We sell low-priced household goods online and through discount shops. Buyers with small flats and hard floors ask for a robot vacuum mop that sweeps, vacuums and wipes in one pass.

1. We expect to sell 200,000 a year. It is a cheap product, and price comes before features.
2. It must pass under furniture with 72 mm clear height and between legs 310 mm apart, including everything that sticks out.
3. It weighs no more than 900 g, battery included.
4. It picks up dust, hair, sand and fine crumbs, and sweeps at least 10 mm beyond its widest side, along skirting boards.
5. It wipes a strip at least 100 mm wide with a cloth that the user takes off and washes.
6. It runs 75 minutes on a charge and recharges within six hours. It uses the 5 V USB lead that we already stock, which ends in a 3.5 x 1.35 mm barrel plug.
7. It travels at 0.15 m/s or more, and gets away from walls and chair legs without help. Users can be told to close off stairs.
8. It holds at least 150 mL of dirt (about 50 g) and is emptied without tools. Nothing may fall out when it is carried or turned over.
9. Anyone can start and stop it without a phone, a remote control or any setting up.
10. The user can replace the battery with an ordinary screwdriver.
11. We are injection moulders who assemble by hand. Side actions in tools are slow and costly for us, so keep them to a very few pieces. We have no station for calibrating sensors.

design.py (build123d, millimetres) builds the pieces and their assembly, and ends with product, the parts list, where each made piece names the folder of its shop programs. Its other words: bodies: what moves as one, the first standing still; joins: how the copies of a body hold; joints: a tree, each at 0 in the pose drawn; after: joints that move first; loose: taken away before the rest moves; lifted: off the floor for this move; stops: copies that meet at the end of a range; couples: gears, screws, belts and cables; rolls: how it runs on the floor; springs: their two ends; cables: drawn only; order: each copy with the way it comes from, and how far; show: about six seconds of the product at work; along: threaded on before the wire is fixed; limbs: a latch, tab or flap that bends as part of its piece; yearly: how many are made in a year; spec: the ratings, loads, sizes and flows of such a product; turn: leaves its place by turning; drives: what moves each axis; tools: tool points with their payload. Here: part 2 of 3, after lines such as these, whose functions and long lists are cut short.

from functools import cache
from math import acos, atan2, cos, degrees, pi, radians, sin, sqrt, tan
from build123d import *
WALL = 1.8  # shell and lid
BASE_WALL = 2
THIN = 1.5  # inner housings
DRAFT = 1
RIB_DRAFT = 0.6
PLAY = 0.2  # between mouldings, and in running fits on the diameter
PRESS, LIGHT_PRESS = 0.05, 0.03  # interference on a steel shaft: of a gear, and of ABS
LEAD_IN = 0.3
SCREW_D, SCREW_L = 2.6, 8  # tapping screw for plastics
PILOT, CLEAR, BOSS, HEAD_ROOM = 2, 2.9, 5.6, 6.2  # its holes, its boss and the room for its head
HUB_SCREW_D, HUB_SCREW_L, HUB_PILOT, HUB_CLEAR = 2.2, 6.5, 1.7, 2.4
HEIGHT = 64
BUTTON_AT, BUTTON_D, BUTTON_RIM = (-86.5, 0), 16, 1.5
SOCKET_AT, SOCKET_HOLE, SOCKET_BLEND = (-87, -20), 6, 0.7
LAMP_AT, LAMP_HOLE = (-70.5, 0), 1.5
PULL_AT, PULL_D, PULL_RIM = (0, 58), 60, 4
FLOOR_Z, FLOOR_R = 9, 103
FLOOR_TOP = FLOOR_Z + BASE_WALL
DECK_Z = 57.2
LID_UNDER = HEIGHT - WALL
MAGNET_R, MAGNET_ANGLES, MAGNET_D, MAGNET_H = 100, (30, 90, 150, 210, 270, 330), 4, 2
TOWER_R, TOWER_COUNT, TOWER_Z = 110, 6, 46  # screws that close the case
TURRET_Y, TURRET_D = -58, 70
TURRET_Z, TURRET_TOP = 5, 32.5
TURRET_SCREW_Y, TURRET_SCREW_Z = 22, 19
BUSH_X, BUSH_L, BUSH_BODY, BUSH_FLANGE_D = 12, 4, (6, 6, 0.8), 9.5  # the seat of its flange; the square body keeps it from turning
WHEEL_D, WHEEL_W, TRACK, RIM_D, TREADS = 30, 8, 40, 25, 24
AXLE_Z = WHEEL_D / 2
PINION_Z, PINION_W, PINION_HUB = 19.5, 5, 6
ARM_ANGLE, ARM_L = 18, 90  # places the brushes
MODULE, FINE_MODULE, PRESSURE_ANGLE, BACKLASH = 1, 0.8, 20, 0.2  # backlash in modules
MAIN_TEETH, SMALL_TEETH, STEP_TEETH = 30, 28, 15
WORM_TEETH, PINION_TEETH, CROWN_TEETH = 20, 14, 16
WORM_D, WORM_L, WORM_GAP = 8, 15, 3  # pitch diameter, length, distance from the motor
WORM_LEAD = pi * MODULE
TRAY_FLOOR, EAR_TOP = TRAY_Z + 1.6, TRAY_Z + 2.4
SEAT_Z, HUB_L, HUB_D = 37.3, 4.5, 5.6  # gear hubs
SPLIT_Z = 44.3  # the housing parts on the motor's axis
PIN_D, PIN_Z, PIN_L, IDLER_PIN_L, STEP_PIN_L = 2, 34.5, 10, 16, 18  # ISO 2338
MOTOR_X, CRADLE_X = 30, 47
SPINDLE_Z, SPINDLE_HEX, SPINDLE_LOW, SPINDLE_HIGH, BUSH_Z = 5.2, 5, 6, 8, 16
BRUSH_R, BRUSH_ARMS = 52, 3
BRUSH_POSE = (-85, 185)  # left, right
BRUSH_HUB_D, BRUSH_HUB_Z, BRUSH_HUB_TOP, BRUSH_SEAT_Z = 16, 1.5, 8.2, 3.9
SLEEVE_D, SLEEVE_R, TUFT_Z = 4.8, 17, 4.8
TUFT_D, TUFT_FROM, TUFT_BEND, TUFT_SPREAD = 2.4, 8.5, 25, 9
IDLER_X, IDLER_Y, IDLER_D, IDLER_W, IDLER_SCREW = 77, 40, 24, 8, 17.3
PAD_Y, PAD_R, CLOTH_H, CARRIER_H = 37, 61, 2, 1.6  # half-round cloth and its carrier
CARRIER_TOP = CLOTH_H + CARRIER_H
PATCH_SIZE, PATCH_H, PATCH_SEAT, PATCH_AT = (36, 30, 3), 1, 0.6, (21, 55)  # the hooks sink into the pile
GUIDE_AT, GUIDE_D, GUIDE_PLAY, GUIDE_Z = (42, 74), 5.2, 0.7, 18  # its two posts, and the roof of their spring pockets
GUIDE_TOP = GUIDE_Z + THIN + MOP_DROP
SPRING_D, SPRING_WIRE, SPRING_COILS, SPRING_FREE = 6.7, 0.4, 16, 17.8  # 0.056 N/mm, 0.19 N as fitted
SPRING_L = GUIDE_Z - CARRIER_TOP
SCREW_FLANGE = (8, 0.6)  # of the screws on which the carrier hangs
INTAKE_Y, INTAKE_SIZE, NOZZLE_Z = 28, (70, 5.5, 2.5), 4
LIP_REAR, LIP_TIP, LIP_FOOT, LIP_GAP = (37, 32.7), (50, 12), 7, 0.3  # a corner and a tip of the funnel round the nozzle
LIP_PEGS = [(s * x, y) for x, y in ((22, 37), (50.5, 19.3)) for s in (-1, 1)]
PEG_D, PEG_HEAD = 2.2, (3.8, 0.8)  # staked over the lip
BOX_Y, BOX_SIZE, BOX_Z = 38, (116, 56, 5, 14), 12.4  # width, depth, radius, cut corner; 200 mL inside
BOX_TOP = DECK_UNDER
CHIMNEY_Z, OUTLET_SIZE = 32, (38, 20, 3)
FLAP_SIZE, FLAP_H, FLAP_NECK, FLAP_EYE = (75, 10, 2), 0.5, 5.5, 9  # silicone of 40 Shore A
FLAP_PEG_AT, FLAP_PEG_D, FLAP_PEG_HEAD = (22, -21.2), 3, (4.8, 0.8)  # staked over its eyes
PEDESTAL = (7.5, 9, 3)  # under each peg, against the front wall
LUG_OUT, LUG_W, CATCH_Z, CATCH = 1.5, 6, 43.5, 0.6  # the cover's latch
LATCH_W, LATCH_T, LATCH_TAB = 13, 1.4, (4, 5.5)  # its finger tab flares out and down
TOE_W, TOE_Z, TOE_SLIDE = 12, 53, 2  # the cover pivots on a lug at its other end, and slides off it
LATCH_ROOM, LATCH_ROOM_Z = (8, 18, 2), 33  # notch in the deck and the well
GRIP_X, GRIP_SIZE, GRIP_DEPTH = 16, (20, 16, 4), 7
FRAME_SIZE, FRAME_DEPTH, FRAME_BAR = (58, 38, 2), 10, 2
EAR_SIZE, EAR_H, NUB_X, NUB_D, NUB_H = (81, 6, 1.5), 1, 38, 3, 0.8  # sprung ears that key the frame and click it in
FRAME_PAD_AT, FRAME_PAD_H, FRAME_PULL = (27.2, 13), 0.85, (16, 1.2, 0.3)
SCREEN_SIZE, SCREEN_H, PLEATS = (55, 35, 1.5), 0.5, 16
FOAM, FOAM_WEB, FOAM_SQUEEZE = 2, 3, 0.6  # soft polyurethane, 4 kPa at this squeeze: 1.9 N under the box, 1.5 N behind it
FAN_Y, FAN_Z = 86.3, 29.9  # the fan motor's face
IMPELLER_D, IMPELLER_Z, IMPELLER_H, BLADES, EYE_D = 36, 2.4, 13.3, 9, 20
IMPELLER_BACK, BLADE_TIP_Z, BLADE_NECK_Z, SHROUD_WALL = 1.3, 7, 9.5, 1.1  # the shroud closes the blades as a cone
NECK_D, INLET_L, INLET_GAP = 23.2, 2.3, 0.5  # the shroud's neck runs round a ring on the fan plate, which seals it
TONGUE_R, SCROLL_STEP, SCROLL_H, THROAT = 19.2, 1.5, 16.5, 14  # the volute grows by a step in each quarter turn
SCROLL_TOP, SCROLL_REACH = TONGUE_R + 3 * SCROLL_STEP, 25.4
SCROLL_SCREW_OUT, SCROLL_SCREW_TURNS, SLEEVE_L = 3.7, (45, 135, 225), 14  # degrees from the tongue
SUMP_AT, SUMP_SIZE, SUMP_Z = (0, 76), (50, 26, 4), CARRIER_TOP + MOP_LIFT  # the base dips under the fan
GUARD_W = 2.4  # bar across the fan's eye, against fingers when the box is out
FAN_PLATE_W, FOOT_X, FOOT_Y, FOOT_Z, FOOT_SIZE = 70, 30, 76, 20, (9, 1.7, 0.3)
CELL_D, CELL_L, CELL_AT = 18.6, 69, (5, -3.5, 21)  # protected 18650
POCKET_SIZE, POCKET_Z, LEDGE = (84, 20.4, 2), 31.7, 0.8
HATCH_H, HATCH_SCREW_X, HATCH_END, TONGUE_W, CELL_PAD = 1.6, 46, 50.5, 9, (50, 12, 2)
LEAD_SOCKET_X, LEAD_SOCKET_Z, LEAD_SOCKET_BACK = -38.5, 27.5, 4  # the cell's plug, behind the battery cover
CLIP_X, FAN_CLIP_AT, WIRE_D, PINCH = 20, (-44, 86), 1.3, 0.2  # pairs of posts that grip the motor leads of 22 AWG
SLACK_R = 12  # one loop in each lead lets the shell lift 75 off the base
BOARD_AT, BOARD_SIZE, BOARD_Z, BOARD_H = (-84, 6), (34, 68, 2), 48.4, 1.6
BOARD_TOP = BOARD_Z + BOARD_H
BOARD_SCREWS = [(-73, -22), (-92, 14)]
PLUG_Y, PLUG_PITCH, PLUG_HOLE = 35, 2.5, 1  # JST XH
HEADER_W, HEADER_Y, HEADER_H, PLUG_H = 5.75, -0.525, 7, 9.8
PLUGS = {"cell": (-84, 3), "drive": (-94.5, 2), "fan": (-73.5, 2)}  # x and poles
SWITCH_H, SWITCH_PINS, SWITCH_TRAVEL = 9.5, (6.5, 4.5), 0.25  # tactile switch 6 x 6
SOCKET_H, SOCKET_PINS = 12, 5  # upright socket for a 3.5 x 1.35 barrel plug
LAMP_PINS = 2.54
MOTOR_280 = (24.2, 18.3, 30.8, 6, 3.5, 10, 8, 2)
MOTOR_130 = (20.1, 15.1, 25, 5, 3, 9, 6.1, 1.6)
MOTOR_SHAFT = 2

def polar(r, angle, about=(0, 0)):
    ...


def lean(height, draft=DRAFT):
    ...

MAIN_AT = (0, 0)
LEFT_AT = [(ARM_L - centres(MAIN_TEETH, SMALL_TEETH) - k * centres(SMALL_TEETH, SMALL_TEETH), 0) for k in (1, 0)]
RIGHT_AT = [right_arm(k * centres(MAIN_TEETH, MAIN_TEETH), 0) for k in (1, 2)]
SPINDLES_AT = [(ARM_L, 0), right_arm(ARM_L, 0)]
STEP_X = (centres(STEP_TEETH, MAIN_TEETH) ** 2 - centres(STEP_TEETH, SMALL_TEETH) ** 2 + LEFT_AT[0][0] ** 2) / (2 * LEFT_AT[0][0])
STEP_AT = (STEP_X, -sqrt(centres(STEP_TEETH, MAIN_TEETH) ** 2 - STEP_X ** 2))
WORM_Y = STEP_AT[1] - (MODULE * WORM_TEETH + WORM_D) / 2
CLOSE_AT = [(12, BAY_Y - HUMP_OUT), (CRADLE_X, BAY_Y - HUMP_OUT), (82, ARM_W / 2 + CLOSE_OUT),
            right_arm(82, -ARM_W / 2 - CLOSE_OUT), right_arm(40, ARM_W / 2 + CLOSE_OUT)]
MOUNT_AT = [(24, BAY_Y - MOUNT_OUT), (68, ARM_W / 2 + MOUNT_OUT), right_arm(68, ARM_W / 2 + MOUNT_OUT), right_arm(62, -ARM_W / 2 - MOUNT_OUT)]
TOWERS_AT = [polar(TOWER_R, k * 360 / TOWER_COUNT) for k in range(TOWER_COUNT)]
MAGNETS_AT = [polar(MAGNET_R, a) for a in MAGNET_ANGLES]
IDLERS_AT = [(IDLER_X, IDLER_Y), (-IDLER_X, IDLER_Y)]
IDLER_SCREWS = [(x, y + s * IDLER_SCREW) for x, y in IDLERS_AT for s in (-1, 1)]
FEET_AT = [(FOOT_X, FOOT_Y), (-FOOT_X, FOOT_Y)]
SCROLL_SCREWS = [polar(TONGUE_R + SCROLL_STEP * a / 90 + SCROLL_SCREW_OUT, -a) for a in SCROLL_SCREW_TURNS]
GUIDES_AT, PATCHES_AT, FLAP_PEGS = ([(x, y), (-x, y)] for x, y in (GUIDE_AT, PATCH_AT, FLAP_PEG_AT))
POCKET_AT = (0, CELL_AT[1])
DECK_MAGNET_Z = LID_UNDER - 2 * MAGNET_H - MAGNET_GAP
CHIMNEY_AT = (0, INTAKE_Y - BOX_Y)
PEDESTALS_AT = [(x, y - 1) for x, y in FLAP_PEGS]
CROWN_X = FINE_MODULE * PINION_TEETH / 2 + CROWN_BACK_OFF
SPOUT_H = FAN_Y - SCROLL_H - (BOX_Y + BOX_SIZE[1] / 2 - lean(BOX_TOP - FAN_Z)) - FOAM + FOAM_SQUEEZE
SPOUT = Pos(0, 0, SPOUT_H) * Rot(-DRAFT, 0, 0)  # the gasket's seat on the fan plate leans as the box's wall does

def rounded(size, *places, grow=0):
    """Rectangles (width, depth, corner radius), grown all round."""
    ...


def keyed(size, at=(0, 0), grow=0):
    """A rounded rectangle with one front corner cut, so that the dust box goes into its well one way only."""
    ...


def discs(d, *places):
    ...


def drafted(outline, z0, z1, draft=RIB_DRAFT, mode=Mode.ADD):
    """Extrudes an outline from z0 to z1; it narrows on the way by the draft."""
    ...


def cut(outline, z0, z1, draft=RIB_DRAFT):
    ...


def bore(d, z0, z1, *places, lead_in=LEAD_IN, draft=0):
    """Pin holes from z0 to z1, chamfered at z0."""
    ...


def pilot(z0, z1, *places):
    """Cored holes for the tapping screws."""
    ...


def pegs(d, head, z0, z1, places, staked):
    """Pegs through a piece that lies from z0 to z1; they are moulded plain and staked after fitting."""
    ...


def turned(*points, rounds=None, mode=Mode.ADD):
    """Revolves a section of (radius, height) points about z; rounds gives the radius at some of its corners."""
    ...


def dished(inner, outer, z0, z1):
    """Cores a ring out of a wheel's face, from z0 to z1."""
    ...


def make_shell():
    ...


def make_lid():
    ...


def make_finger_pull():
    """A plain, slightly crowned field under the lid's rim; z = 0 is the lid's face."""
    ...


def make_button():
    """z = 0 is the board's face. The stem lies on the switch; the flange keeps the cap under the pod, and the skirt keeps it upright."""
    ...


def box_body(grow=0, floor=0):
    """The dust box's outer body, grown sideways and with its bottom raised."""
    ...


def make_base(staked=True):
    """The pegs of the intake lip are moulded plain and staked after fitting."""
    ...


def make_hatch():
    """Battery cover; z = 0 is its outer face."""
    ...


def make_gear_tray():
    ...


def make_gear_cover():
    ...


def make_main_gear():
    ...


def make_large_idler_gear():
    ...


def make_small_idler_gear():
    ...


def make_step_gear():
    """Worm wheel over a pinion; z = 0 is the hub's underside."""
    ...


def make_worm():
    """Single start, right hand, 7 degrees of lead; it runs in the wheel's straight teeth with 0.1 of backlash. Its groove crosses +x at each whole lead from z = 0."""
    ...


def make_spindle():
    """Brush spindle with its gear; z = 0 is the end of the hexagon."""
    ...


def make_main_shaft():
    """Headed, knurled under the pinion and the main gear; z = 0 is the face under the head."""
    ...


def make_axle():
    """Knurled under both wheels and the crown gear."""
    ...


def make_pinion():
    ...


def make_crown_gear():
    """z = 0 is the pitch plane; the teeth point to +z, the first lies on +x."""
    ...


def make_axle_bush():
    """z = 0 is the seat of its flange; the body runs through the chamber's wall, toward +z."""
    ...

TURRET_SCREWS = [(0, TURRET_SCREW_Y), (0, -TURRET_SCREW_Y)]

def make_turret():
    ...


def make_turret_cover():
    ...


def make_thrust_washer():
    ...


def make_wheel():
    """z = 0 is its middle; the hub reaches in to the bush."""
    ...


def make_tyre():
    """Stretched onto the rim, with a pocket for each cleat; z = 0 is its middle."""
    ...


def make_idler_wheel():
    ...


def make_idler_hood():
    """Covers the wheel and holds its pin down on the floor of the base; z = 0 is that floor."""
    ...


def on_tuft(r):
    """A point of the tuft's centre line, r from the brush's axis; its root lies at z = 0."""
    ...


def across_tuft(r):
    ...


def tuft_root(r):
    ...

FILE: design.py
def make_tuft():
    """A straight bundle of nylon filament, as the floor bends it up and fans it out."""
    strands, strand_r, start = 7, 0.45, TUFT_BEND - 0.5
    with BuildPart() as tuft:
        add(tuft_root(TUFT_BEND))
        for k in range(strands):
            across, high = 2 * k / (strands - 1) - 1, k % 2
            with BuildSketch(across_tuft(start)):
                with Locations((0.6 * across, 0.6 * high - 0.3)):
                    Circle(strand_r)
            way = Vector(BRUSH_R, (TUFT_SPREAD / 2 - 0.6) * across, strand_r + 0.3 - TUFT_Z + 0.3 * high) - on_tuft(start)
            extrude(amount=way.length, dir=way.normalized())
    return tuft.part


def make_brush_hub():
    """Moulded over three tufts; z = 0 is the plane of their roots."""
    r, low, top = BRUSH_HUB_D / 2, BRUSH_HUB_Z - TUFT_Z, BRUSH_HUB_TOP - TUFT_Z
    with BuildPart() as sleeve:
        with BuildSketch(across_tuft(r - 1.2)):
            Circle(SLEEVE_D / 2)
        with BuildSketch(across_tuft(SLEEVE_R)):
            Circle(SLEEVE_D / 2 - 0.3)
        loft()
        add(tuft_root(TUFT_BEND), mode=Mode.SUBTRACT)
    with BuildPart() as hub:
        turned((0, low), (r - 0.1, low), (r, 0), (r - 0.1, top), (0, top), rounds={1: 1})
        with PolarLocations(0, BRUSH_ARMS):
            add(sleeve.part)
        dished(4.3, r - 1.4, top, low + THIN)
        with BuildSketch(mode=Mode.PRIVATE) as hexagon:
            RegularPolygon(SPINDLE_HEX / 2 + 0.05, 6, major_radius=False)
        cut(hexagon.sketch, top, SPINDLE_Z - TUFT_Z)
        cut(discs(5), low, BRUSH_SEAT_Z - TUFT_Z, DRAFT)
        cut(discs(HUB_CLEAR), low, top, 0)
    return hub.part


def half_round():
    with BuildSketch() as outline:
        with Locations((0, PAD_Y)):
            Circle(PAD_R)
            Rectangle(3 * PAD_R, 2 * PAD_R, align=(Align.CENTER, Align.MIN), mode=Mode.INTERSECT)
        fillet(outline.vertices(), 6)
    return outline.sketch


def make_cloth_carrier():
    """A plate that rides on the cloth, towed by two posts."""
    with BuildPart() as carrier:
        drafted(half_round(), CARRIER_TOP, CLOTH_H, 5)
        cut(rounded(PATCH_SIZE, *PATCHES_AT, grow=0.3), CLOTH_H, CLOTH_H + PATCH_SEAT, 3)
        drafted(discs(GUIDE_D + 2 * lean(GUIDE_TOP - CARRIER_TOP, RIB_DRAFT), *GUIDES_AT), CARRIER_TOP, GUIDE_TOP)
        pilot(GUIDE_TOP, GUIDE_TOP - SCREW_L - 0.6, *GUIDES_AT)
        cut(discs(3, *GUIDES_AT), CLOTH_H, GUIDE_TOP - SCREW_L - 2)
    return carrier.part


def make_carrier_spring():
    with BuildPart() as spring:
        drafted(discs(SPRING_D), 0, SPRING_L, 0)
        cut(discs(SPRING_D - 2 * SPRING_WIRE), 0, SPRING_L, 0)
    return spring.part


def make_cloth():
    with BuildPart() as cloth:
        extrude(half_round(), CLOTH_H)
    return cloth.part


def make_hook_patch():
    with BuildPart() as patch:
        extrude(rounded(PATCH_SIZE), PATCH_H)
    return patch.part


# ---- Air path

def funnel(width):
    """A band of that width outside the funnel's line."""
    (x0, y0), (x1, y1) = LIP_REAR, LIP_TIP
    splay = atan2(x1 - x0, y0 - y1)
    rear, tip = (x0 + width * tan(pi / 4 - splay / 2), y0 + width), (x1 + width * cos(splay), y1 + width * sin(splay))
    half = [LIP_REAR, LIP_TIP, tip, rear]
    with BuildSketch() as band:
        Polygon(*half, *[(-x, y) for x, y in reversed(half)], align=None)
    return band.sketch


def make_intake_lip():
    """A curtain behind the nozzle, whose wings lead the dirt in; z = 0 is the underside of the base."""
    with BuildPart() as lip:
        drafted(funnel(LIP_FOOT), 0, -THIN)
        drafted(funnel(THIN - 0.1), 0, LIP_GAP - FLOOR_Z)
        bore(PEG_D, 0, -THIN, *LIP_PEGS, lead_in=0.2)
    return lip.part


def gasket(opening):
    with BuildPart() as ring:
        with BuildSketch():
            add(rounded(opening, grow=FOAM_WEB))
            add(rounded(opening), mode=Mode.SUBTRACT)
        extrude(amount=FOAM)
    return ring.part


def make_intake_gasket():
    return gasket(INTAKE_SIZE)


def make_outlet_gasket():
    return gasket(OUTLET_SIZE)


def rear_windows(reach=4):
    """Through the dust box's rear wall: the outlet, and two small ones for the filter frame's nubs, which its ears cover."""
    through, low = -THIN - lean(BOX_TOP - FAN_Z + OUTLET_SIZE[1]), FAN_Z - BOX_Z - THIN - FRAME_SIZE[1] / 2
    with BuildPart() as windows:
        drafted(rounded(OUTLET_SIZE, grow=lean(reach)), reach, through, DRAFT)
        drafted(discs(NUB_D + PLAY + 2 * lean(reach), (NUB_X, low), (-NUB_X, low)), reach, through, DRAFT)
    return windows.part.moved(Pos(0, BOX_SIZE[1] / 2, FAN_Z) * Rot(-90, 0, 0))


def chimney_bore():
    """The riser, and the hollows of the two pedestals for the flap."""
    with BuildPart() as flue:
        drafted(rounded(INTAKE_SIZE, CHIMNEY_AT), BOX_Z, CHIMNEY_Z)
        drafted(rounded(PEDESTAL, *PEDESTALS_AT, grow=-THIN), BOX_Z, CHIMNEY_Z - THIN)
    return flue.part


def make_dust_box(staked=True):
    """The pegs of the flap are moulded plain and staked after fitting."""
    floor, rear, guide_top = BOX_Z + THIN, BOX_SIZE[1] / 2 - THIN, BOX_Z + FRAME_SIZE[1]
    side, front = FRAME_SIZE[0] / 2 + 1.1, rear - FRAME_DEPTH - 1.75
    with BuildPart() as guides:  # for the filter frame, whose ears pass only next to the wall
        drafted(rounded((1.9, rear - front + 1.2, 0.3), (side, (rear + front) / 2), (-side, (rear + front) / 2)), floor, guide_top)
        drafted(rounded((4.4, 1.9, 0.3), (side - 1.25, front), (1.25 - side, front)), floor, guide_top)
        cut(rounded((EAR_SIZE[0], 4.4, 0.3), (0, rear)), guide_top, floor + (FRAME_SIZE[1] - EAR_SIZE[1]) / 2 - 1)
    with BuildPart() as box:
        add(box_body())
        drafted(rounded((2 * LUG_OUT, LUG_W, 0.3), (BOX_SIZE[0] / 2, 0)), BOX_TOP, CATCH_Z)
        drafted(rounded((2 * LUG_OUT, TOE_W, 0.3), (-BOX_SIZE[0] / 2, 0)), BOX_TOP, TOE_Z)
        add(box_body(-THIN, THIN), mode=Mode.SUBTRACT)
        drafted(rounded(INTAKE_SIZE, CHIMNEY_AT, grow=THIN), floor, CHIMNEY_Z)
        drafted(rounded(PEDESTAL, *PEDESTALS_AT), floor, CHIMNEY_Z)
        add(chimney_bore(), mode=Mode.SUBTRACT)
        pegs(FLAP_PEG_D, FLAP_PEG_HEAD, CHIMNEY_Z, CHIMNEY_Z + FLAP_H, FLAP_PEGS, staked)
        add(guides.part)
        add(rear_windows(), mode=Mode.SUBTRACT)
    return box.part


def flap_outline():
    with BuildSketch() as outline:
        add(rounded(FLAP_SIZE, CHIMNEY_AT))
        add(discs(FLAP_EYE, *FLAP_PEGS))
        with Locations(*FLAP_PEGS):
            Rectangle(FLAP_NECK, CHIMNEY_AT[1] - FLAP_PEG_AT[1], align=(Align.CENTER, Align.MIN))
        fillet(outline.vertices().filter_by(lambda v: abs(abs(abs(v.X) - FLAP_PEG_AT[0]) - FLAP_NECK / 2) < 0.01), 0.6)
    return outline.sketch


def make_dust_flap():
    """Lies on the chimney and keeps the dirt in; about 30 Pa bend it up at its two necks."""
    with BuildPart() as flap:
        extrude(flap_outline(), FLAP_H)
        cut(discs(FLAP_PEG_D, *FLAP_PEGS), 0, FLAP_H, 0)
    return flap.part


def lug_windows():
    """Between the legs of the cover's latch and of its toe."""
    x = BOX_SIZE[0] / 2 + 2.1
    with BuildPart() as windows:
        drafted(rounded((4, LUG_W + 1, 0.3), (x, 0)), DECK_Z, CATCH_Z - 0.1)
        drafted(rounded((4, TOE_W + 1, 0.3), (-x, 0)), DECK_Z, TOE_Z - 0.1)
    return windows.part


def latch_section():
    """Down the latch's inner face to the tip of its tab, and up its outer face."""
    x, z = BOX_SIZE[0] / 2 + LUG_OUT - lean(BOX_TOP - CATCH_Z, RIB_DRAFT) - CATCH, CATCH_Z - 2
    root, (out, down) = x - lean(BOX_TOP - z), LATCH_TAB
    return [(root, BOX_TOP), (x, z), (x + out, z - down), (x + out + 0.8 * LATCH_T, z - down + 0.6 * LATCH_T), (x + LATCH_T, z + 0.4), (root + LATCH_T, DECK_Z)]


def latch_width(z):
    """The latch's drafted sides, down to z."""
    with BuildPart() as sides:
        drafted(rounded((20, LATCH_W, 0.3), (BOX_SIZE[0] / 2, 0)), DECK_Z, z)
    return sides.part


def make_box_cover():
    """A finger bends the latch off its lug and swings the cover up about the toe."""
    end, grips = BOX_SIZE[0] / 2, [(GRIP_X, 0), (-GRIP_X, 0)]
    skirt, skirt_at = (BOX_SIZE[0] - TOE_SLIDE, *BOX_SIZE[1:]), (TOE_SLIDE / 2, 0)
    with BuildPart() as latch:
        with BuildSketch(Plane.XZ):
            Polygon(*latch_section(), (end - 1, DECK_Z), (end - 1, BOX_TOP), align=None)
        extrude(amount=LATCH_W, both=True)
        add(latch_width(LATCH_ROOM_Z), mode=Mode.INTERSECT)
    with BuildPart() as cover:
        drafted(keyed(BOX_SIZE, grow=0.1), BOX_TOP, DECK_Z)
        drafted(keyed(skirt, skirt_at, -THIN - 0.1), BOX_TOP, BOX_TOP - 3, 3)  # plugs the box and holds the filter down
        cut(keyed(skirt, skirt_at, -THIN - 1.4), BOX_TOP - 3, BOX_TOP)
        add(latch.part)
        drafted(rounded((5, TOE_W + 7, 0.5), (-end, 0)), BOX_TOP, DECK_Z)
        drafted(rounded((2, TOE_W + 7, 0.5), (-end - LUG_OUT, 0)), BOX_TOP, TOE_Z - 1.9)
        add(lug_windows(), mode=Mode.SUBTRACT)
        # hollows for finger and thumb
        drafted(rounded(GRIP_SIZE, *grips, grow=THIN), BOX_TOP, DECK_Z - GRIP_DEPTH - THIN, 2)
        cut(rounded(GRIP_SIZE, *grips), DECK_Z, DECK_Z - GRIP_DEPTH, 2)
    return cover.part


def make_filter_frame():
    """The partition: a tray with four windows; z = 0 is its rim, which lies on the box's rear wall."""
    pane = ((FRAME_SIZE[0] - 8 - FRAME_BAR) / 2, (FRAME_SIZE[1] - 8 - FRAME_BAR) / 2, 1)
    pad_x, pad_y = FRAME_PAD_AT
    with BuildPart() as frame:
        drafted(rounded(FRAME_SIZE), 0, FRAME_DEPTH, DRAFT)
        drafted(rounded(EAR_SIZE), 0, EAR_H, DRAFT)
        drafted(discs(NUB_D, (NUB_X, 0), (-NUB_X, 0)), 0, -NUB_H, 50)  # they let go at a pull of about 6 N
        # two pads take up the guides' draft; a tab to pull it by
        drafted(rounded((2.6, 6, 1), (pad_x, pad_y), (-pad_x, pad_y)), FRAME_DEPTH, FRAME_DEPTH + FRAME_PAD_H, 35)
        drafted(rounded(FRAME_PULL, (0, FRAME_SIZE[1] / 2 - 1)), FRAME_DEPTH, FRAME_DEPTH + 5)
        cut(rounded(FRAME_SIZE, grow=-1.2), 0, FRAME_DEPTH - THIN, DRAFT)
        cut(rounded(pane, *[(s * (pane[0] + FRAME_BAR) / 2, t * (pane[1] + FRAME_BAR) / 2) for s in (-1, 1) for t in (-1, 1)]), FRAME_DEPTH - THIN, FRAME_DEPTH, DRAFT)
    return frame.part


def make_screen():
    with BuildPart() as screen:
        extrude(rounded(SCREEN_SIZE), SCREEN_H)
    return screen.part


def make_filter():
    """Pleated nonwoven in a card band."""
    depth, (w, h, _) = FRAME_DEPTH - THIN - SCREEN_H, FRAME_SIZE
    span = w - 4
    folds = [(span * (k / (2 * PLEATS) - 0.5), 0.7 + (depth - 1.4) * (k % 2)) for k in range(2 * PLEATS + 1)]
    with BuildPart() as element:
        with BuildSketch():
            add(rounded(FRAME_SIZE, grow=-1.35))
            add(rounded(FRAME_SIZE, grow=-2.2), mode=Mode.SUBTRACT)
        extrude(amount=depth)
        with BuildSketch(Plane.XZ):
            Polygon(*[(x, z - 0.6) for x, z in folds], *[(x, z + 0.6) for x, z in reversed(folds)], align=None)
        extrude(amount=h / 2 - 2, both=True)
    return element.part


def scroll_outline(grow, reach):
    """A volute of three quarter circles, from the tongue on +x clockwise to the top, where the outlet leaves toward +x."""
    half, side, top, under = SCROLL_STEP / 2, TONGUE_R + grow, SCROLL_TOP + grow, SCROLL_TOP - THROAT - grow
    with BuildSketch() as outline:
        with BuildLine():
            Polyline((side, -half), (side, under), (reach, under), (reach, top), (half, top))
            for k, centre in enumerate(((-half, -half), (-half, half), (half, half))):
                CenterArc(centre, side + half + k * SCROLL_STEP, -90 * (k + 1), 90)
        make_face()
    return outline.sketch


def can_outline(motor, grow=0):
    with BuildSketch() as outline:
        Circle(motor[0] / 2 + grow)
        Rectangle(2 * motor[0], motor[1] + 2 * grow, mode=Mode.INTERSECT)
    return outline.sketch


def make_fan_scroll():
    """z = 0 is the motor's face; the outlet blows toward +x."""
    with BuildPart() as scroll:
        drafted(scroll_outline(THIN, SCROLL_REACH), 0, SCROLL_H)
        drafted(discs(BOSS + 0.2, *SCROLL_SCREWS), 0, SCROLL_H)
        cut(scroll_outline(0, SCROLL_REACH + 3), SCROLL_H, THIN)
        drafted(can_outline(MOTOR_130, THIN + 0.2), 0, -SLEEVE_L)
        cut(can_outline(MOTOR_130, 0.05 + lean(SLEEVE_L, RIB_DRAFT)), -SLEEVE_L, 0)
        bore(MOTOR_130[6] + 0.1, 0, THIN)
        pilot(SCROLL_H, SCROLL_H - SCREW_L, *SCROLL_SCREWS)
        cut(discs(2.6, *SCROLL_SCREWS), 0, SCROLL_H - SCREW_L - THIN)
    return scroll.part


def make_fan_plate():
    """Inlet side of the fan, with two feet; z = 0 lies on the scroll."""
    screw = FAN_Y - SCROLL_H - FOOT_Y
    foot_y = FOOT_Z - FAN_Z + FOOT_SIZE[1] / 2 - lean(-screw, RIB_DRAFT)
    top, above_floor, in_sump = SCROLL_TOP + THIN, FLOOR_TOP + 2 * PLAY - FAN_Z, -TONGUE_R - SCROLL_STEP - THIN
    with BuildSketch() as outline:
        for width, low in ((FAN_PLATE_W, above_floor), (SUMP_SIZE[0] - 2 * BASE_WALL - 2, in_sump)):
            add(rounded((width, top - low, 3), (0, (top + low) / 2)))
    with BuildSketch() as spigot:  # in the wide half of the volute
        add(scroll_outline(-PLAY / 2, SCROLL_REACH))
        add(scroll_outline(-1.2, SCROLL_REACH), mode=Mode.SUBTRACT)
        with Locations((4, 0)):
            Rectangle(FAN_PLATE_W, FAN_PLATE_W, align=(Align.MAX, Align.CENTER), mode=Mode.INTERSECT)
    with BuildPart() as plate:
        drafted(outline.sketch, 0, THIN)
        drafted(spigot.sketch, 0, -1, 3)
        drafted(rounded(FOOT_SIZE, (FOOT_X, foot_y), (-FOOT_X, foot_y)), 0, screw - 4)
        with BuildSketch(Plane.XZ.offset(-foot_y)):
            with Locations((FOOT_X, screw), (-FOOT_X, screw)):
                Circle(CLEAR / 2)
                Polygon((CLEAR / 2, 0), (-CLEAR / 2, 0), (-CLEAR / 2 - 0.15, -5), (CLEAR / 2 + 0.15, -5), align=None)
        extrude(amount=2, both=True, mode=Mode.SUBTRACT)
        drafted(rounded(OUTLET_SIZE, grow=FOAM_WEB + 0.1), THIN, SPOUT_H + 1, 3)
        split(bisect_by=Plane(SPOUT), keep=Keep.BOTTOM)
        cut(rounded(OUTLET_SIZE, grow=0.3), SPOUT_H + 1, THIN, 3)
        drafted(discs(NECK_D - 2 * INLET_GAP), 0, -INLET_L)
        bore(EYE_D, THIN, 0, lead_in=0.2)
        cut(discs(EYE_D + 2 * lean(INLET_L, RIB_DRAFT)), -INLET_L, 0)
        drafted(rounded((EYE_D + 4, GUARD_W, 0.5)), 0, SPOUT_H - 0.1)
        bore(CLEAR, THIN, 0, *SCROLL_SCREWS, lead_in=0.1)
    return plate.part


def make_impeller():
    """Back plate with backward-curved blades, whose raised inner ends centre the shroud; it turns clockwise seen from +z."""
    r, neck, top = IMPELLER_D / 2, NECK_D / 2, BLADE_NECK_Z + 1
    with BuildSketch() as blade:
        with BuildLine(mode=Mode.PRIVATE) as camber:
            ThreePointArc(polar(EYE_D / 2 - 1, 0), polar(r - 4.5, 18), polar(r - 0.8, 30))
        SlotArc(camber.edge(), 1.3)
    with BuildSketch() as blades:
        with PolarLocations(0, BLADES):
            add(blade.sketch)
    with BuildPart() as impeller:
        drafted(discs(IMPELLER_D), 0, IMPELLER_BACK, 2)
        drafted(blades.sketch, IMPELLER_BACK, top)
        turned((r, BLADE_TIP_Z), (r, top), (neck - LEAD_IN, top), (neck - 0.05, BLADE_NECK_Z), (neck, BLADE_NECK_Z), mode=Mode.SUBTRACT)
        drafted(discs(HUB_D), IMPELLER_BACK, 6, 3)
        bore(MOTOR_SHAFT - LIGHT_PRESS, 0, 6)
    return impeller.part


def make_impeller_shroud():
    """A cone with a neck, welded on the blades; z = 0 is the impeller's back."""
    r, neck, rise = IMPELLER_D / 2, NECK_D / 2, IMPELLER_H - BLADE_NECK_Z
    slope = (BLADE_NECK_Z - BLADE_TIP_Z) / (r - neck)
    with BuildPart() as shroud:
        turned((r, BLADE_TIP_Z), (r - lean(SHROUD_WALL), BLADE_TIP_Z + SHROUD_WALL), (neck + SHROUD_WALL, BLADE_NECK_Z + SHROUD_WALL * (1 - slope)),
               (neck + SHROUD_WALL - lean(rise), IMPELLER_H), (neck - lean(rise, RIB_DRAFT), IMPELLER_H), (neck, BLADE_NECK_Z), rounds={2: 0.6})
    return shroud.part


# ---- Electrics

def terminals(motor):
    return [(s * 0.33 * motor[0], 0, -motor[2]) for s in (-1, 1)]


def can_motor(motor):
    """z = 0 is the can's face; the shaft points to +z."""
    d, _, length, cap, tabs_l, _, boss_d, boss_h = motor
    with BuildPart() as can:
        drafted(can_outline(motor), 0, cap - length, 0)
        fillet(can.faces().sort_by(Axis.Z)[-1].edges(), 0.9)
        drafted(can_outline(motor, -0.5), cap - length, -length, 0)
        drafted(discs(boss_d), 0, boss_h, 0)
        drafted(discs(boss_d), -length, -length - tabs_l / 2, 0)
        cut(discs(MOTOR_SHAFT + 0.04), boss_h, -boss_h - 1, 0)
        with Locations(*terminals(motor)):
            Box(0.4, d / 10, tabs_l, align=(Align.CENTER, Align.CENTER, Align.MAX))
    return can.part


def motor_shaft(motor):
    with BuildPart() as shaft:
        drafted(discs(MOTOR_SHAFT), -motor[7] - 0.9, motor[5], 0)
        chamfer(shaft.edges().group_by(Axis.Z)[-1], 0.2)
    return shaft.part


def make_cell():
    with BuildPart() as cell:
        Cylinder(CELL_D / 2, CELL_L)
        fillet(cell.edges().filter_by(GeomType.CIRCLE), 0.8)
    return cell.part


def make_cell_pad():
    with BuildPart() as pad:
        extrude(rounded(CELL_PAD), FOAM)
    return pad.part


def on_board(x, y):
    return x - BOARD_AT[0], y - BOARD_AT[1]


def poles(count):
    return [(PLUG_PITCH * (k - (count - 1) / 2), 0) for k in range(count)]


SWITCH_LEGS = [(s * SWITCH_PINS[0] / 2, t * SWITCH_PINS[1] / 2) for s in (-1, 1) for t in (-1, 1)]
SOCKET_LEGS = [(s * SOCKET_PINS / 2, 0) for s in (-1, 1)]
LAMP_LEGS = [(s * LAMP_PINS / 2, 0) for s in (-1, 1)]


def make_board():
    leads = [(1.1, BUTTON_AT, SWITCH_LEGS), (1.5, SOCKET_AT, SOCKET_LEGS), (0.9, LAMP_AT, LAMP_LEGS), *[(PLUG_HOLE, (x, PLUG_Y), poles(n)) for x, n in PLUGS.values()]]
    with BuildPart() as board:
        with BuildSketch():
            RectangleRounded(*BOARD_SIZE)
            with Locations(*[on_board(*p) for p in BOARD_SCREWS]):
                Circle(CLEAR / 2, mode=Mode.SUBTRACT)
            for d, at, legs in leads:
                with Locations(on_board(*at)), Locations(*legs):
                    Circle(d / 2, mode=Mode.SUBTRACT)
        extrude(amount=BOARD_H)
    return board.part


def make_switch():
    side, high, pin, span, long = 3, 3.5, SWITCH_PINS[0] / 2, 3.5, 3.5
    leg = [(side - 0.3, 1), (side - 0.3, 1.3), (pin + 0.15, 1.3), (pin + 0.15, 0), (span, -1), (pin + 0.15, -2), (pin + 0.1, -long),
           (pin - 0.1, -long), (pin - 0.15, -2), (span - 0.3, -1), (pin - 0.15, 0), (pin - 0.15, 1)]
    with BuildPart() as switch:
        with Locations((0, 0, (high - 0.4) / 2)):
            Box(2 * side, 2 * side, high - 0.4)
        with Locations((0, 0, high - 0.2)):
            Box(2 * side - 0.3, 2 * side - 0.3, 0.4)  # steel cover
        with Locations(*[(s * 0.76 * side, t * 0.76 * side, high + 0.1) for s in (-1, 1) for t in (-1, 1)]):
            Cylinder(0.14 * side, 0.2)  # pegs that rivet it on
        with Locations((0, 0, high)):
            Cylinder(1.85, 2.6, mode=Mode.SUBTRACT)
        for y in (-SWITCH_PINS[1] / 2, SWITCH_PINS[1] / 2):
            with BuildSketch(Plane.XZ.offset(y)):
                with BuildLine():
                    Polyline(*leg, close=True)
                make_face()
                mirror(about=Plane.YZ)
            extrude(amount=0.35, both=True)
    return switch.part


def make_switch_plunger():
    with BuildPart() as plunger:
        drafted(discs(3.5), 2.7, SWITCH_H, 0)
        chamfer(plunger.faces().sort_by(Axis.Z)[-1].edges(), 0.15)
    return plunger.part


def make_socket():
    with BuildPart() as socket:
        drafted(rounded((7.5, 7, 0.5)), 0, SOCKET_H - 3, 0)
        drafted(discs(SOCKET_HOLE - PLAY), SOCKET_H - 3, SOCKET_H, 0)
        bore(3.9, SOCKET_H, SOCKET_H - 8.5)
        drafted(discs(1.3), SOCKET_H - 8.5, SOCKET_H - 1, 0)
        with Locations(*[(x, y, -1.5) for x, y in SOCKET_LEGS]):
            Box(0.3, 1.2, 3)
    return socket.part


def make_lamp():
    with BuildPart() as lamp:
        turned((0, 0), (1.9, 0), (1.9, 1), (1.5, 1), (1.5, 5.2), (0, 5.2), rounds={4: 1.4})
        with Locations(*[(x, y, -1.5) for x, y in LAMP_LEGS]):
            Box(0.5, 0.5, 3)
    return lamp.part


def shroud(count, back=0):
    """The mouth for a JST XH plug; the slot in its wall keys the plug."""
    width = PLUG_PITCH * count + 2.4
    with BuildPart() as body:
        drafted(rounded((width, HEADER_W, 0.3), (0, HEADER_Y)), -back, HEADER_H, 0)
        cut(rounded((width - 1.6, HEADER_W - 1.6, 0.3), (0, HEADER_Y)), HEADER_H, 2, 0)
        cut(rounded((1.4, 2, 0.3), (0, 2)), HEADER_H, 3, 0)
    return body.part


def make_header(count):
    """JST XH, upright."""
    with BuildPart() as header:
        add(shroud(count))
        with Locations(*[(x, y, -1.5) for x, y in poles(count)]):
            Box(0.64, 0.64, 3)
    return header.part


def make_lead_socket():
    return shroud(PLUGS["cell"][1], LEAD_SOCKET_BACK)


def make_plug(count):
    width = PLUG_PITCH * count + 2.4
    with BuildPart() as plug:
        drafted(rounded((width - 1.57, HEADER_W - 1.64, 0.3), (0, HEADER_Y)), 2, HEADER_H, 0)
        drafted(rounded((width - 0.1, HEADER_W - 1, 0.3), (0, HEADER_Y)), HEADER_H, PLUG_H, 0)
        drafted(rounded((1.2, 1, 0.3), (0, 1.7)), 3.2, HEADER_H, 0)
    return plug.part


def tapping_screw(d, length):
    head, high = 1.9 * d, 0.83 * d
    with BuildPart() as screw:
        turned((0, -length), (0.1 * d, -length), (d / 2, 0.8 * d - length), (d / 2, 0), (head / 2, 0), (head / 2, 0.55 * high), (head / 3, high), (0, high))
        with Locations((0, 0, high)):
            for turn in (0, 90):
                Box(d, 0.2 * d, high, rotation=(0, 0, turn), mode=Mode.SUBTRACT)
    return screw.part


def flanged_screw():
    with BuildPart() as screw:
        add(tapping_screw(SCREW_D, SCREW_L))
        drafted(discs(SCREW_FLANGE[0]), 0, SCREW_FLANGE[1], 0)
    return screw.part


def chamfered_rod(d, length):
    with BuildPart() as rod:
        Cylinder(d / 2, length, align=(Align.CENTER, Align.CENTER, Align.MIN))
        chamfer(rod.edges().filter_by(GeomType.CIRCLE), 0.2)
    return rod.part


# ---- Places

def meshed(at, teeth, driver_at, driver_teeth, driver_angle):
    """The angle at which a gear's gaps meet its driver's teeth."""
    line = degrees(atan2(at[1] - driver_at[1], at[0] - driver_at[0]))
    return line + 180 + 180 / teeth - (driver_angle - line) * driver_teeth / teeth


def nearest(angle, wanted, teeth):
    return angle + round((wanted - angle) * teeth / 360) * 360 / teeth


STEP_ANGLE = meshed(STEP_AT, STEP_TEETH, MAIN_AT, MAIN_TEETH, 0)
LEFT_ANGLES = [meshed(LEFT_AT[0], SMALL_TEETH, STEP_AT, STEP_TEETH, STEP_ANGLE)]
LEFT_ANGLES += [meshed(LEFT_AT[1], SMALL_TEETH, LEFT_AT[0], SMALL_TEETH, LEFT_ANGLES[0])]
RIGHT_ANGLES = [meshed(RIGHT_AT[0], MAIN_TEETH, MAIN_AT, MAIN_TEETH, 0)]
RIGHT_ANGLES += [meshed(RIGHT_AT[1], MAIN_TEETH, RIGHT_AT[0], MAIN_TEETH, RIGHT_ANGLES[0])]
SPINDLE_ANGLES = [nearest(meshed(SPINDLES_AT[0], MAIN_TEETH, LEFT_AT[1], SMALL_TEETH, LEFT_ANGLES[1]), BRUSH_POSE[0] - ARM_ANGLE, MAIN_TEETH),
                  nearest(meshed(SPINDLES_AT[1], MAIN_TEETH, RIGHT_AT[1], MAIN_TEETH, RIGHT_ANGLES[1]), BRUSH_POSE[1] - ARM_ANGLE, MAIN_TEETH)]
WORM_TOOTH_X = STEP_X + radians(nearest(STEP_ANGLE, 270, WORM_TEETH) - 270) * MODULE * WORM_TEETH / 2
WORM_ANGLE = 360 * (WORM_GAP - MOTOR_X + WORM_TOOTH_X) / WORM_LEAD

FLIP = Rot(180, 0, 0)
TURRET = Pos(0, TURRET_Y)
HOUSING = TURRET * Rot(0, 0, ARM_ANGLE)
AXLE = TURRET * Pos(0, 0, AXLE_Z) * Rot(0, 90, 0)
WHEELS, BUSHES = ([TURRET * Rot(0, 0, a) * Pos(x, 0, AXLE_Z) * Rot(0, 90, 0) for a in (0, 180)] for x in (TRACK / 2, BUSH_X))
DRIVE = HOUSING * Plane((MOTOR_X, WORM_Y, SPLIT_Z), x_dir=(0, 1, 0), z_dir=(-1, 0, 0)).location
FAN = Pos(0, FAN_Y, FAN_Z) * Rot(90, 0, 0)
BRUSHES = [HOUSING * Pos(*at) * Rot(0, 0, a) for at, a in zip(SPINDLES_AT, SPINDLE_ANGLES)]

IDLERS = [Pos(*at, IDLER_D / 2) * Rot(0, 90, 0) for at in IDLERS_AT]
BOX = Pos(0, BOX_Y)
FRAME = (BOX * Pos(0, BOX_SIZE[1] / 2 - THIN - lean(BOX_TOP - BOX_Z - THIN), BOX_Z + THIN) * Rot(90 - DRAFT, 0, 0) * Pos(0, FRAME_SIZE[1] / 2))
HEADERS = {name: Pos(x, PLUG_Y, BOARD_Z) * FLIP for name, (x, _) in PLUGS.items()}
LEAD_SOCKET = Pos(LEAD_SOCKET_X, POCKET_AT[1], LEAD_SOCKET_Z) * Rot(0, 0, 90) * FLIP

if __name__ == "__main__":
    screw, hub_screw = tapping_screw(SCREW_D, SCREW_L), tapping_screw(HUB_SCREW_D, HUB_SCREW_L)
    pin, idler_pin, magnet = chamfered_rod(PIN_D, PIN_L), chamfered_rod(PIN_D, IDLER_PIN_L), chamfered_rod(MAGNET_D, MAGNET_H)
    large_gear, small_gear, spindle = make_large_idler_gear(), make_small_idler_gear(), make_spindle()
    wheel, tyre, idler, hood = make_wheel(), make_tyre(), make_idler_wheel(), make_idler_hood()
    hub, tuft, patch, header, plug = make_brush_hub(), make_tuft(), make_hook_patch(), make_header(2), make_plug(2)
    bush, spring, carrier_screw = make_axle_bush(), make_carrier_spring(), flanged_screw()
    assembly = Compound(children=[
        make_base(),  # Base-1
        make_shell(),  # Shell-1
        make_lid(),  # Lid-1
        Pos(*PULL_AT, HEIGHT) * make_finger_pull(),  # Finger pull-1
        Pos(*BUTTON_AT, BOARD_TOP) * make_button(),  # Button-1
        *[Pos(*at, z) * magnet for z in (DECK_MAGNET_Z, LID_UNDER - MAGNET_H) for at in MAGNETS_AT],  # Magnet
        *[Pos(*at, TOWER_Z - BASE_WALL) * FLIP * screw for at in TOWERS_AT],  # Case screw
        HOUSING * make_gear_tray(),  # Gear tray-1
        HOUSING * make_gear_cover(),  # Gear cover-1
        *[HOUSING * Pos(*at, SPLIT_Z + THIN) * screw for at in CLOSE_AT],  # Gear cover screw
        *[HOUSING * Pos(*at, EAR_TOP) * screw for at in MOUNT_AT],  # Gear tray screw
        DRIVE * can_motor(MOTOR_280),  # Drive motor-1
        DRIVE * motor_shaft(MOTOR_280),  # Drive motor shaft-1
        DRIVE * Pos(0, 0, WORM_GAP) * Rot(0, 0, WORM_ANGLE) * make_worm(),  # Worm-1
        HOUSING * Pos(*STEP_AT, SEAT_Z) * Rot(0, 0, STEP_ANGLE) * make_step_gear(),  # Step gear-1
        HOUSING * Pos(*STEP_AT, PIN_Z) * chamfered_rod(PIN_D, STEP_PIN_L),  # Step gear pin-1
        HOUSING * Pos(0, 0, SEAT_Z) * make_main_gear(),  # Main gear-1
        *[HOUSING * Pos(*at, SEAT_Z) * Rot(0, 0, a) * small_gear for at, a in zip(LEFT_AT, LEFT_ANGLES)],  # Small idler gear
        *[HOUSING * Pos(*at, SEAT_Z) * Rot(0, 0, a) * large_gear for at, a in zip(RIGHT_AT, RIGHT_ANGLES)],  # Large idler gear
        *[HOUSING * Pos(*at, PIN_Z) * pin for at in LEFT_AT + RIGHT_AT],  # Gear pin
        *[place * Pos(0, 0, SPINDLE_Z) * spindle for place in BRUSHES],  # Brush spindle
        *[place * Pos(0, 0, TUFT_Z) * hub for place in BRUSHES],  # Brush hub
        *[place * Pos(0, 0, TUFT_Z) * Rot(0, 0, k * 360 / BRUSH_ARMS) * tuft for place in BRUSHES for k in range(BRUSH_ARMS)],  # Bristle tuft
        *[place * Pos(0, 0, BRUSH_SEAT_Z) * FLIP * hub_screw for place in BRUSHES],  # Brush screw
        TURRET * Pos(0, 0, PINION_Z) * make_main_shaft(),  # Main shaft-1
        TURRET * Pos(0, 0, PINION_Z) * Rot(0, 0, 180 / PINION_TEETH) * make_pinion(),  # Pinion-1
        TURRET * make_turret(),  # Turret-1
        TURRET * make_turret_cover(),  # Turret cover-1
        TURRET * Pos(0, 0, TURRET_TOP) * make_thrust_washer(),  # Thrust washer-1
        *[TURRET * Pos(*at, TURRET_SCREW_Z - THIN) * FLIP * screw for at in TURRET_SCREWS],  # Turret screw
        AXLE * make_axle(),  # Axle-1
        TURRET * Pos(CROWN_X, 0, AXLE_Z) * Rot(0, -90, 0) * make_crown_gear(),  # Crown gear-1
        *[place * bush for place in BUSHES],  # Axle bush
        *[place * wheel for place in WHEELS],  # Drive wheel
        *[place * tyre for place in WHEELS],  # Tyre
        *[place * idler for place in IDLERS],  # Idler wheel
        *[place * Pos(0, 0, -IDLER_PIN_L / 2) * idler_pin for place in IDLERS],  # Idler pin
        *[Pos(*at, FLOOR_TOP) * hood for at in IDLERS_AT],  # Idler hood
        *[Pos(*at, FLOOR_Z) * FLIP * screw for at in IDLER_SCREWS],  # Idler screw
        FAN * make_fan_scroll(),  # Fan scroll-1
        FAN * Pos(0, 0, SCROLL_H) * make_fan_plate(),  # Fan plate-1
        FAN * can_motor(MOTOR_130),  # Fan motor-1
        FAN * motor_shaft(MOTOR_130),  # Fan motor shaft-1
        FAN * Pos(0, 0, IMPELLER_Z) * make_impeller(),  # Impeller-1
        FAN * Pos(0, 0, IMPELLER_Z) * make_impeller_shroud(),  # Impeller shroud-1
        *[FAN * Pos(*at, SCROLL_H + THIN) * screw for at in SCROLL_SCREWS],  # Fan screw
        *[Pos(*at, FOOT_Z + 1.6) * screw for at in FEET_AT],  # Fan foot screw
        FAN * Pos(0, 0, SCROLL_H) * SPOUT * make_outlet_gasket(),  # Outlet gasket-1
        Pos(0, INTAKE_Y, FLOOR_TOP) * make_intake_gasket(),  # Intake gasket-1
        Pos(0, 0, FLOOR_Z) * make_intake_lip(),  # Intake lip-1
        BOX * make_dust_box(),  # Dust box-1
        BOX * Pos(0, 0, CHIMNEY_Z) * make_dust_flap(),  # Dust flap-1
        BOX * make_box_cover(),  # Box cover-1
        FRAME * make_filter_frame(),  # Filter frame-1
        FRAME * Pos(0, 0, FRAME_DEPTH - THIN - SCREEN_H) * make_screen(),  # Filter screen-1
        FRAME * make_filter(),  # Pleated filter-1
        Pos(*CELL_AT) * Rot(0, 90, 0) * make_cell(),  # Battery-1
        Pos(*CELL_AT[:2], POCKET_Z - FOAM) * make_cell_pad(),  # Battery pad-1
        Pos(0, 0, FLOOR_Z) * make_hatch(),  # Battery cover-1
        Pos(HATCH_SCREW_X, POCKET_AT[1], FLOOR_Z) * FLIP * screw,  # Battery cover screw-1
        Pos(*BOARD_AT, BOARD_Z) * make_board(),  # Board-1
        *[Pos(*at, BOARD_Z) * FLIP * screw for at in BOARD_SCREWS],  # Board screw
        Pos(*BUTTON_AT, BOARD_TOP) * make_switch(),  # Switch-1
        Pos(*BUTTON_AT, BOARD_TOP) * make_switch_plunger(),  # Switch plunger-1
        Pos(*SOCKET_AT, BOARD_TOP) * make_socket(),  # Charging socket-1
        Pos(*LAMP_AT, BOARD_TOP) * make_lamp(),  # Lamp-1
        HEADERS["cell"] * make_header(3),  # Battery header-1
        LEAD_SOCKET * make_lead_socket(),  # Battery lead socket-1
        *[place * make_plug(3) for place in (HEADERS["cell"], LEAD_SOCKET)],  # Battery plug
        *[HEADERS[name] * header for name in ("drive", "fan")],  # Motor header
        *[HEADERS[name] * plug for name in ("drive", "fan")],  # Motor plug
        make_cloth_carrier(),  # Cloth carrier-1
        *[Pos(*at, CARRIER_TOP) * spring for at in GUIDES_AT],  # Carrier spring
        *[Pos(*at, GUIDE_TOP) * carrier_screw for at in GUIDES_AT],  # Carrier screw
        *[Pos(*at, CLOTH_H + PATCH_SEAT - PATCH_H) * patch for at in PATCHES_AT],  # Hook patch
        make_cloth(),  # Wiping cloth-1
    ])


def point(place, *at):
    return [round(v, 3) for v in (place * Pos(*at or (0, 0, 0))).position]


def way(place, *direction):
    return [round(v, 5) for v in (place * Pos(*direction)).position - place.position]


def copies(piece, count, first=1):
    return [f"{piece}-{k}" for k in range(first, first + count)]


def made(piece, material, finish, **more):
    return {piece: {"folder": piece.lower().replace(" ", "_"), "material": material, "finish": finish, **more}}


def bought(piece, name, material, finish, grams):
    return {piece: {"bought": name, "material": material, "finish": finish, "grams": grams}}


def hinge(name, at, axis=(0, 0, 1), on="chassis"):
    return {"name": name, "type": "hinge", "on": on, "moves": name, "at": list(at), "axis": list(axis)}


def mesh(follower, driver, ratio, *between):
    return {"follows": follower, "drive": driver, "ratio": ratio, "between": list(between)}


def put(pieces, side=(0, 0, 1), travel=60):
    return {"put": pieces if isinstance(pieces, list) else [pieces], "from": list(side), "travel": travel}


def wire(colour, stops, arrive):
    """Leaves a plug downward and runs through the stops."""
    stops = [Vector(p) for p in stops]
    ways = [DOWN, *[((b - a).normalized() + (c - b).normalized()).normalized() for a, b, c in zip(stops, stops[1:], stops[2:])], arrive]
    return {"d": WIRE_D, "finish": f"{colour} plastic", "through": [["chassis", list(p), [round(v, 4) for v in w]] for p, w in zip(stops, ways)]}


def contact(place, name, pole, z=PLUG_H):
    return point(place, poles(PLUGS[name][1])[pole][0], HEADER_Y, z)


def slack(centre, side, z0, z1, sense):
    """One loose turn, which starts and ends on the +x side of its centre."""
    return [(*polar(SLACK_R + side, sense * 90 * k, centre), z0 + (z1 - z0) * k / 4) for k in range(5)]


def battery_lead(colour, pole):
    side, y = 1.5 * (pole - 1), POCKET_AT[1]
    route = [*slack((-97, 20), side, 32, 28, -1), (-78 + side, 4 + side, 29), (-60, y + side, 33), (LEAD_SOCKET_X - 7, y + 1.4 * side, 37)]
    return wire(colour, [contact(HEADERS["cell"], "cell", pole), *route, contact(LEAD_SOCKET, "cell", pole, -LEAD_SOCKET_BACK)], DOWN)


def cell_tail(colour, pole):
    start = contact(LEAD_SOCKET, "cell", pole)
    return wire(colour, [start, (CELL_AT[0] - CELL_L / 2, start[1], CELL_AT[2] - 7)], LEFT)


def drive_lead(colour, pole):
    side, y, clip = WIRE_D * (pole - 0.5), POCKET_AT[1], POCKET_Z + WALL + 2
    x, _, back = terminals(MOTOR_280)[1 - pole]
    tip = back - MOTOR_280[4]
    route = [*slack((-102, 19), side, 34, 40, -1), (-82 + side, 2 + side, 41), (-64, y + side, 41), (-44, y + side, 41),
             *[(at, y + side, clip) for at in (-CLIP_X - 6, -CLIP_X, CLIP_X, CLIP_X + 6)],
             (58, y - 4 + side, 43), (74 + side, -26, 50), point(DRIVE, 19, -6.5, tip - 13 - 2 * side), point(DRIVE, x + 1, -4, tip - 9 - 2 * side)]
    return wire(colour, [contact(HEADERS["drive"], "drive", pole), *route, point(DRIVE, x, 0, tip)], way(DRIVE, 0, 0, 1))


def fan_lead(colour, pole):
    side, (clip_x, clip_y) = WIRE_D * (pole - 0.5), FAN_CLIP_AT
    x, _, back = terminals(MOTOR_130)[pole]
    tip = back - MOTOR_130[4]
    route = [*slack((-84, 60), side, 33, 29, 1), (-66 + side, 79 - side, 22), *[(clip_x + run, clip_y - side, FLOOR_TOP + 2.5) for run in (-7, 0, 7)],
             (-27 + side, 97 - side, 23), (-21, 108 + side, 39 + 2 * side), (x - 5, FAN_Y - tip, FAN_Z + 13 + 2 * side)]
    return wire(colour, [contact(HEADERS["fan"], "fan", pole), *route, point(FAN, x, MOTOR_130[0] / 20, tip + 1)], DOWN)


UP, DOWN, FORE, AFT, LEFT, RIGHT = (0, 0, 1), (0, 0, -1), (0, -1, 0), (0, 1, 0), (1, 0, 0), (-1, 0, 0)
WORM_WAY = way(DRIVE, 0, 0, 1)
DRIVE_MOTOR, FAN_MOTOR = "small brushed DC motor 280, 3 V, 7200 rpm, knurled shaft", "small brushed DC motor 130, 3.7 V, 20000 rpm, knurled shaft"
SWITCH = "tactile switch 6 x 6 x 9.5, through-hole, 1.6 N"
IDLER_GEARS = copies("Small idler gear", 2) + copies("Large idler gear", 2)
# The drive motor gives 2.5 mN m at 6000 rpm and 6.7 mN m at 2 A. Worm and step gear make 40 to 1 at about 45 % efficiency: 45 mN m at the
# main shaft, of which the brushes take 2 x 8 and travel 5 to 10. The brushes turn at 150 rpm, the axle at 131 rpm (0.21 m/s).
# At 1.1 A the motor loses 1.7 W; with 13 cm2 of its can bare in the stirred air of the case it reaches about 65 C.
# Weight and springs press the cloth down with 0.5 N (0.65 damp), so it drags with 0.2 to 0.5 N. The thrust washer bears 2.8 N and holds the
# turret with 14 mN m, as much as 1.1 N of drag. Against a wall the tyres grip up to 25 mN m or more, and the pinion walks the turret round.
# The fan motor gives 1 mN m at 16000 rpm and 0.85 A, and the closed impeller's tips run at 30 m/s. It draws about 2.1 L/s against 350 Pa
# (0.74 W of air for 1.7 W at the shaft; 600 Pa when shut off). That is 5.5 m/s or more all the way up the 380 mm2 of nozzle and chimney;
# sand and crumbs fall at 4 m/s. The brushes leave a lane 67 wide between them, which the nozzle of 70 and its funnel of 100 cover.
BRUSH_SPEED = 6000 * 6 / (WORM_TEETH * MAIN_TEETH / STEP_TEETH)

product = {
    "name": "Ultra-thin robot vacuum mop",
    "yearly": 200000,
    "pieces": {
        **made("Base", "ABS", "black plastic", set=True),
        **made("Shell", "ABS", "white plastic"),
        **made("Lid", "ABS", "white plastic"),
        **made("Finger pull", "ABS", "#55575c plastic"),
        **made("Button", "ABS", "chrome"),
        **made("Battery cover", "ABS", "black plastic"),
        **made("Gear tray", "ABS", "dark grey plastic"),
        **made("Gear cover", "ABS", "dark grey plastic"),
        **made("Worm", "acetal (POM)", "white plastic"),
        **made("Step gear", "PA6", "#e8e0c8 plastic"),
        **made("Main gear", "acetal (POM)", "white plastic"),
        **made("Small idler gear", "acetal (POM)", "white plastic"),
        **made("Large idler gear", "acetal (POM)", "white plastic"),
        **made("Brush spindle", "acetal (POM)", "white plastic"),
        **made("Brush hub", "PP", "black plastic"),
        **made("Main shaft", "cold-heading steel C10C", "nickel"),
        **made("Axle", "cold-heading steel C10C", "nickel"),
        **made("Pinion", "PA6", "#e8e0c8 plastic"),
        **made("Crown gear", "acetal (POM)", "white plastic"),
        **made("Turret", "ABS", "dark grey plastic"),
        **made("Turret cover", "ABS", "dark grey plastic"),
        **made("Thrust washer", "acetal (POM)", "white plastic"),
        **made("Axle bush", "PA6", "#e8e0c8 plastic"),
        **made("Drive wheel", "acetal (POM)", "white plastic"),
        **made("Tyre", "TPE", "black rubber"),
        **made("Idler wheel", "PP", "grey plastic"),
        **made("Idler hood", "ABS", "black plastic"),
        **made("Fan scroll", "ABS", "dark grey plastic"),
        **made("Fan plate", "ABS", "dark grey plastic"),
        **made("Impeller", "ABS", "white plastic"),
        **made("Impeller shroud", "ABS", "white plastic"),
        **made("Dust box", "ABS", "clear", set=True),
        **made("Dust flap", "silicone", "grey rubber"),
        **made("Box cover", "ABS", "clear"),
        **made("Filter frame", "PP", "grey plastic"),
        **made("Filter screen", "fabric", "#d8dce4 fabric"),
        **made("Intake lip", "TPE", "grey rubber"),
        **made("Intake gasket", "foam", "black foam"),
        **made("Outlet gasket", "foam", "black foam"),
        **made("Battery pad", "foam", "black foam"),
        **made("Cloth carrier", "ABS", "black plastic"),
        **made("Carrier spring", "stainless steel 304", "stainless steel"),
        **made("Hook patch", "fabric", "black fabric"),
        **made("Wiping cloth", "fabric", "#7fb2dc fabric"),
        **made("Board", "FR4", "green"),
        **bought("Drive motor", DRIVE_MOTOR, "steel", "zinc steel", 41.5),
        **bought("Drive motor shaft", DRIVE_MOTOR, "steel", "steel", 0.3),
        **bought("Fan motor", FAN_MOTOR, "steel", "zinc steel", 16.6),
        **bought("Fan motor shaft", FAN_MOTOR, "steel", "steel", 0.27),
        **bought("Battery", "lithium-ion cell 18650, 3.7 V 2400 mAh, with protection board, thermistor and leads", "steel", "blue plastic", 47),
        **bought("Switch", SWITCH, "pa6", "black plastic", 0.25),
        **bought("Switch plunger", SWITCH, "pom", "black plastic", 0.09),
        **bought("Charging socket", "DC barrel socket 3.5 x 1.35, upright, for boards, 12 V 1 A", "pbt", "dark grey plastic", 0.8),
        **bought("Lamp", "LED 3 mm, blue, 20 mA", "epoxy", "blue plastic", 0.1),
        **bought("Battery header", "JST XH header B3B-XH-A, 3 A", "pa6", "white plastic", 0.35),
        **bought("Battery lead socket", "XH 2.5 wire-to-wire socket, 3 poles, with crimped pins, 3 A", "pa6", "white plastic", 0.55),
        **bought("Battery plug", "JST XH plug XHP-3 with crimped contacts, 3 A", "pa6", "white plastic", 0.35),
        **bought("Motor header", "JST XH header B2B-XH-A, 3 A", "pa6", "white plastic", 0.25),
        **bought("Motor plug", "JST XH plug XHP-2 with crimped contacts, 3 A", "pa6", "white plastic", 0.25),
        **bought("Bristle tuft", "tuft of nylon brush filament 0.15, 44 long", "pa6", "#2a2320 plastic", 0.2),
        **bought("Pleated filter", "pleated nonwoven air filter element 55 x 35 x 8", "paper", "white paper", 2),
        "Magnet": {"bought": f"MAGNET {MAGNET_D}x{MAGNET_H}"},
        **{name: {"bought": f"ISO2338 {PIN_D}x{length}"} for name, length in (("Gear pin", PIN_L), ("Idler pin", IDLER_PIN_L), ("Step gear pin", STEP_PIN_L))},
        "Carrier screw": {"bought": f"washer-head tapping screw {SCREW_D} x {SCREW_L}, flange {SCREW_FLANGE[0]}", "material": "steel", "finish": "zinc steel", "grams": 0.7,
                          "threads": [{"male": True, "d": SCREW_D, "pitch": -1.1, "from": [0, 0, 0], "to": [0, 0, -SCREW_L]}]},
        "Brush screw": {"bought": f"TAPPING {HUB_SCREW_D}x{HUB_SCREW_L}"},
        **{f"{name} screw": {"bought": f"TAPPING {SCREW_D}x{SCREW_L}"}
           for name in ("Case", "Gear cover", "Gear tray", "Turret", "Idler", "Fan", "Fan foot", "Battery cover", "Board")},
    },
    "bodies": {
        "chassis": ["Base-1"],
        "turret": ["Turret-1", "Turret cover-1", "Thrust washer-1", *copies("Turret screw", 2), *copies("Axle bush", 2)],
        "axle": ["Axle-1", "Crown gear-1", *copies("Drive wheel", 2), *copies("Tyre", 2)],
        "main shaft": ["Main shaft-1", "Pinion-1", "Main gear-1"],
        "step gear": ["Step gear-1"],
        "drive rotor": ["Drive motor shaft-1", "Worm-1"],
        **{name: [gear] for name, gear in zip(("left gear 1", "left gear 2", "right gear 1", "right gear 2"), IDLER_GEARS)},
        "left brush": ["Brush spindle-1", "Brush hub-1", "Brush screw-1", *copies("Bristle tuft", 3)],
        "right brush": ["Brush spindle-2", "Brush hub-2", "Brush screw-2", *copies("Bristle tuft", 3, 4)],
        "left idler": ["Idler wheel-1"],
        "right idler": ["Idler wheel-2"],
        "fan": ["Fan motor shaft-1", "Impeller-1", "Impeller shroud-1"],
        "button": ["Button-1", "Switch plunger-1"],
        "lid": ["Lid-1", "Finger pull-1", *copies("Magnet", 6, 7)],
        "dust box": ["Dust box-1", "Dust flap-1", "Box cover-1", "Filter frame-1", "Filter screen-1", "Pleated filter-1"],
        "carrier": ["Cloth carrier-1", *copies("Carrier screw", 2), *copies("Hook patch", 2)],
        "cloth": ["Wiping cloth-1"],
    },
    "joins": [
        ["Finger pull-1", "Lid-1", "weld"],  # by ultrasound, as are the impeller's shroud and the filter screen
        ["Impeller shroud-1", "Impeller-1", "weld"],
        *[[name, "Shell-1", "glue"] for name in copies("Magnet", 6)],
        *[[name, "Lid-1", "glue"] for name in copies("Magnet", 6, 7)],
        ["Worm-1", "Drive motor shaft-1", "press"],
        ["Impeller-1", "Fan motor shaft-1", "press"],
        *[[name, "Gear tray-1", "press"] for name in [*copies("Gear pin", 4), "Step gear pin-1"]],
        *[[name, "Main shaft-1", "press"] for name in ("Pinion-1", "Main gear-1")],
        *[[name, "Axle-1", "press"] for name in ("Crown gear-1", *copies("Drive wheel", 2))],
        *[[f"Tyre-{k}", f"Drive wheel-{k}", "press"] for k in (1, 2)],
        *[[f"Brush hub-{1 + k // BRUSH_ARMS}", name, "overmould"] for k, name in enumerate(copies("Bristle tuft", 2 * BRUSH_ARMS))],
        ["Base-1", "Intake lip-1", "stake"],
        ["Dust box-1", "Dust flap-1", "stake"],
        *[[name, "Base-1", "glue"] for name in ("Intake gasket-1", "Battery pad-1")],
        *[[name, "Cloth carrier-1", "glue"] for name in copies("Hook patch", 2)],
        ["Outlet gasket-1", "Fan plate-1", "glue"],
        *[[name, "Dust box-1", "snap"] for name in ("Box cover-1", "Filter frame-1")],
        ["Filter screen-1", "Filter frame-1", "weld"],
        *[[name, "Board-1", "solder"] for name in ("Switch-1", "Charging socket-1", "Lamp-1", "Battery header-1", *copies("Motor header", 2))],
        ["Battery plug-1", "Battery header-1", "press"],
        ["Battery plug-2", "Battery lead socket-1", "press"],
        *[[f"Motor plug-{k}", f"Motor header-{k}", "press"] for k in (1, 2)],
    ],
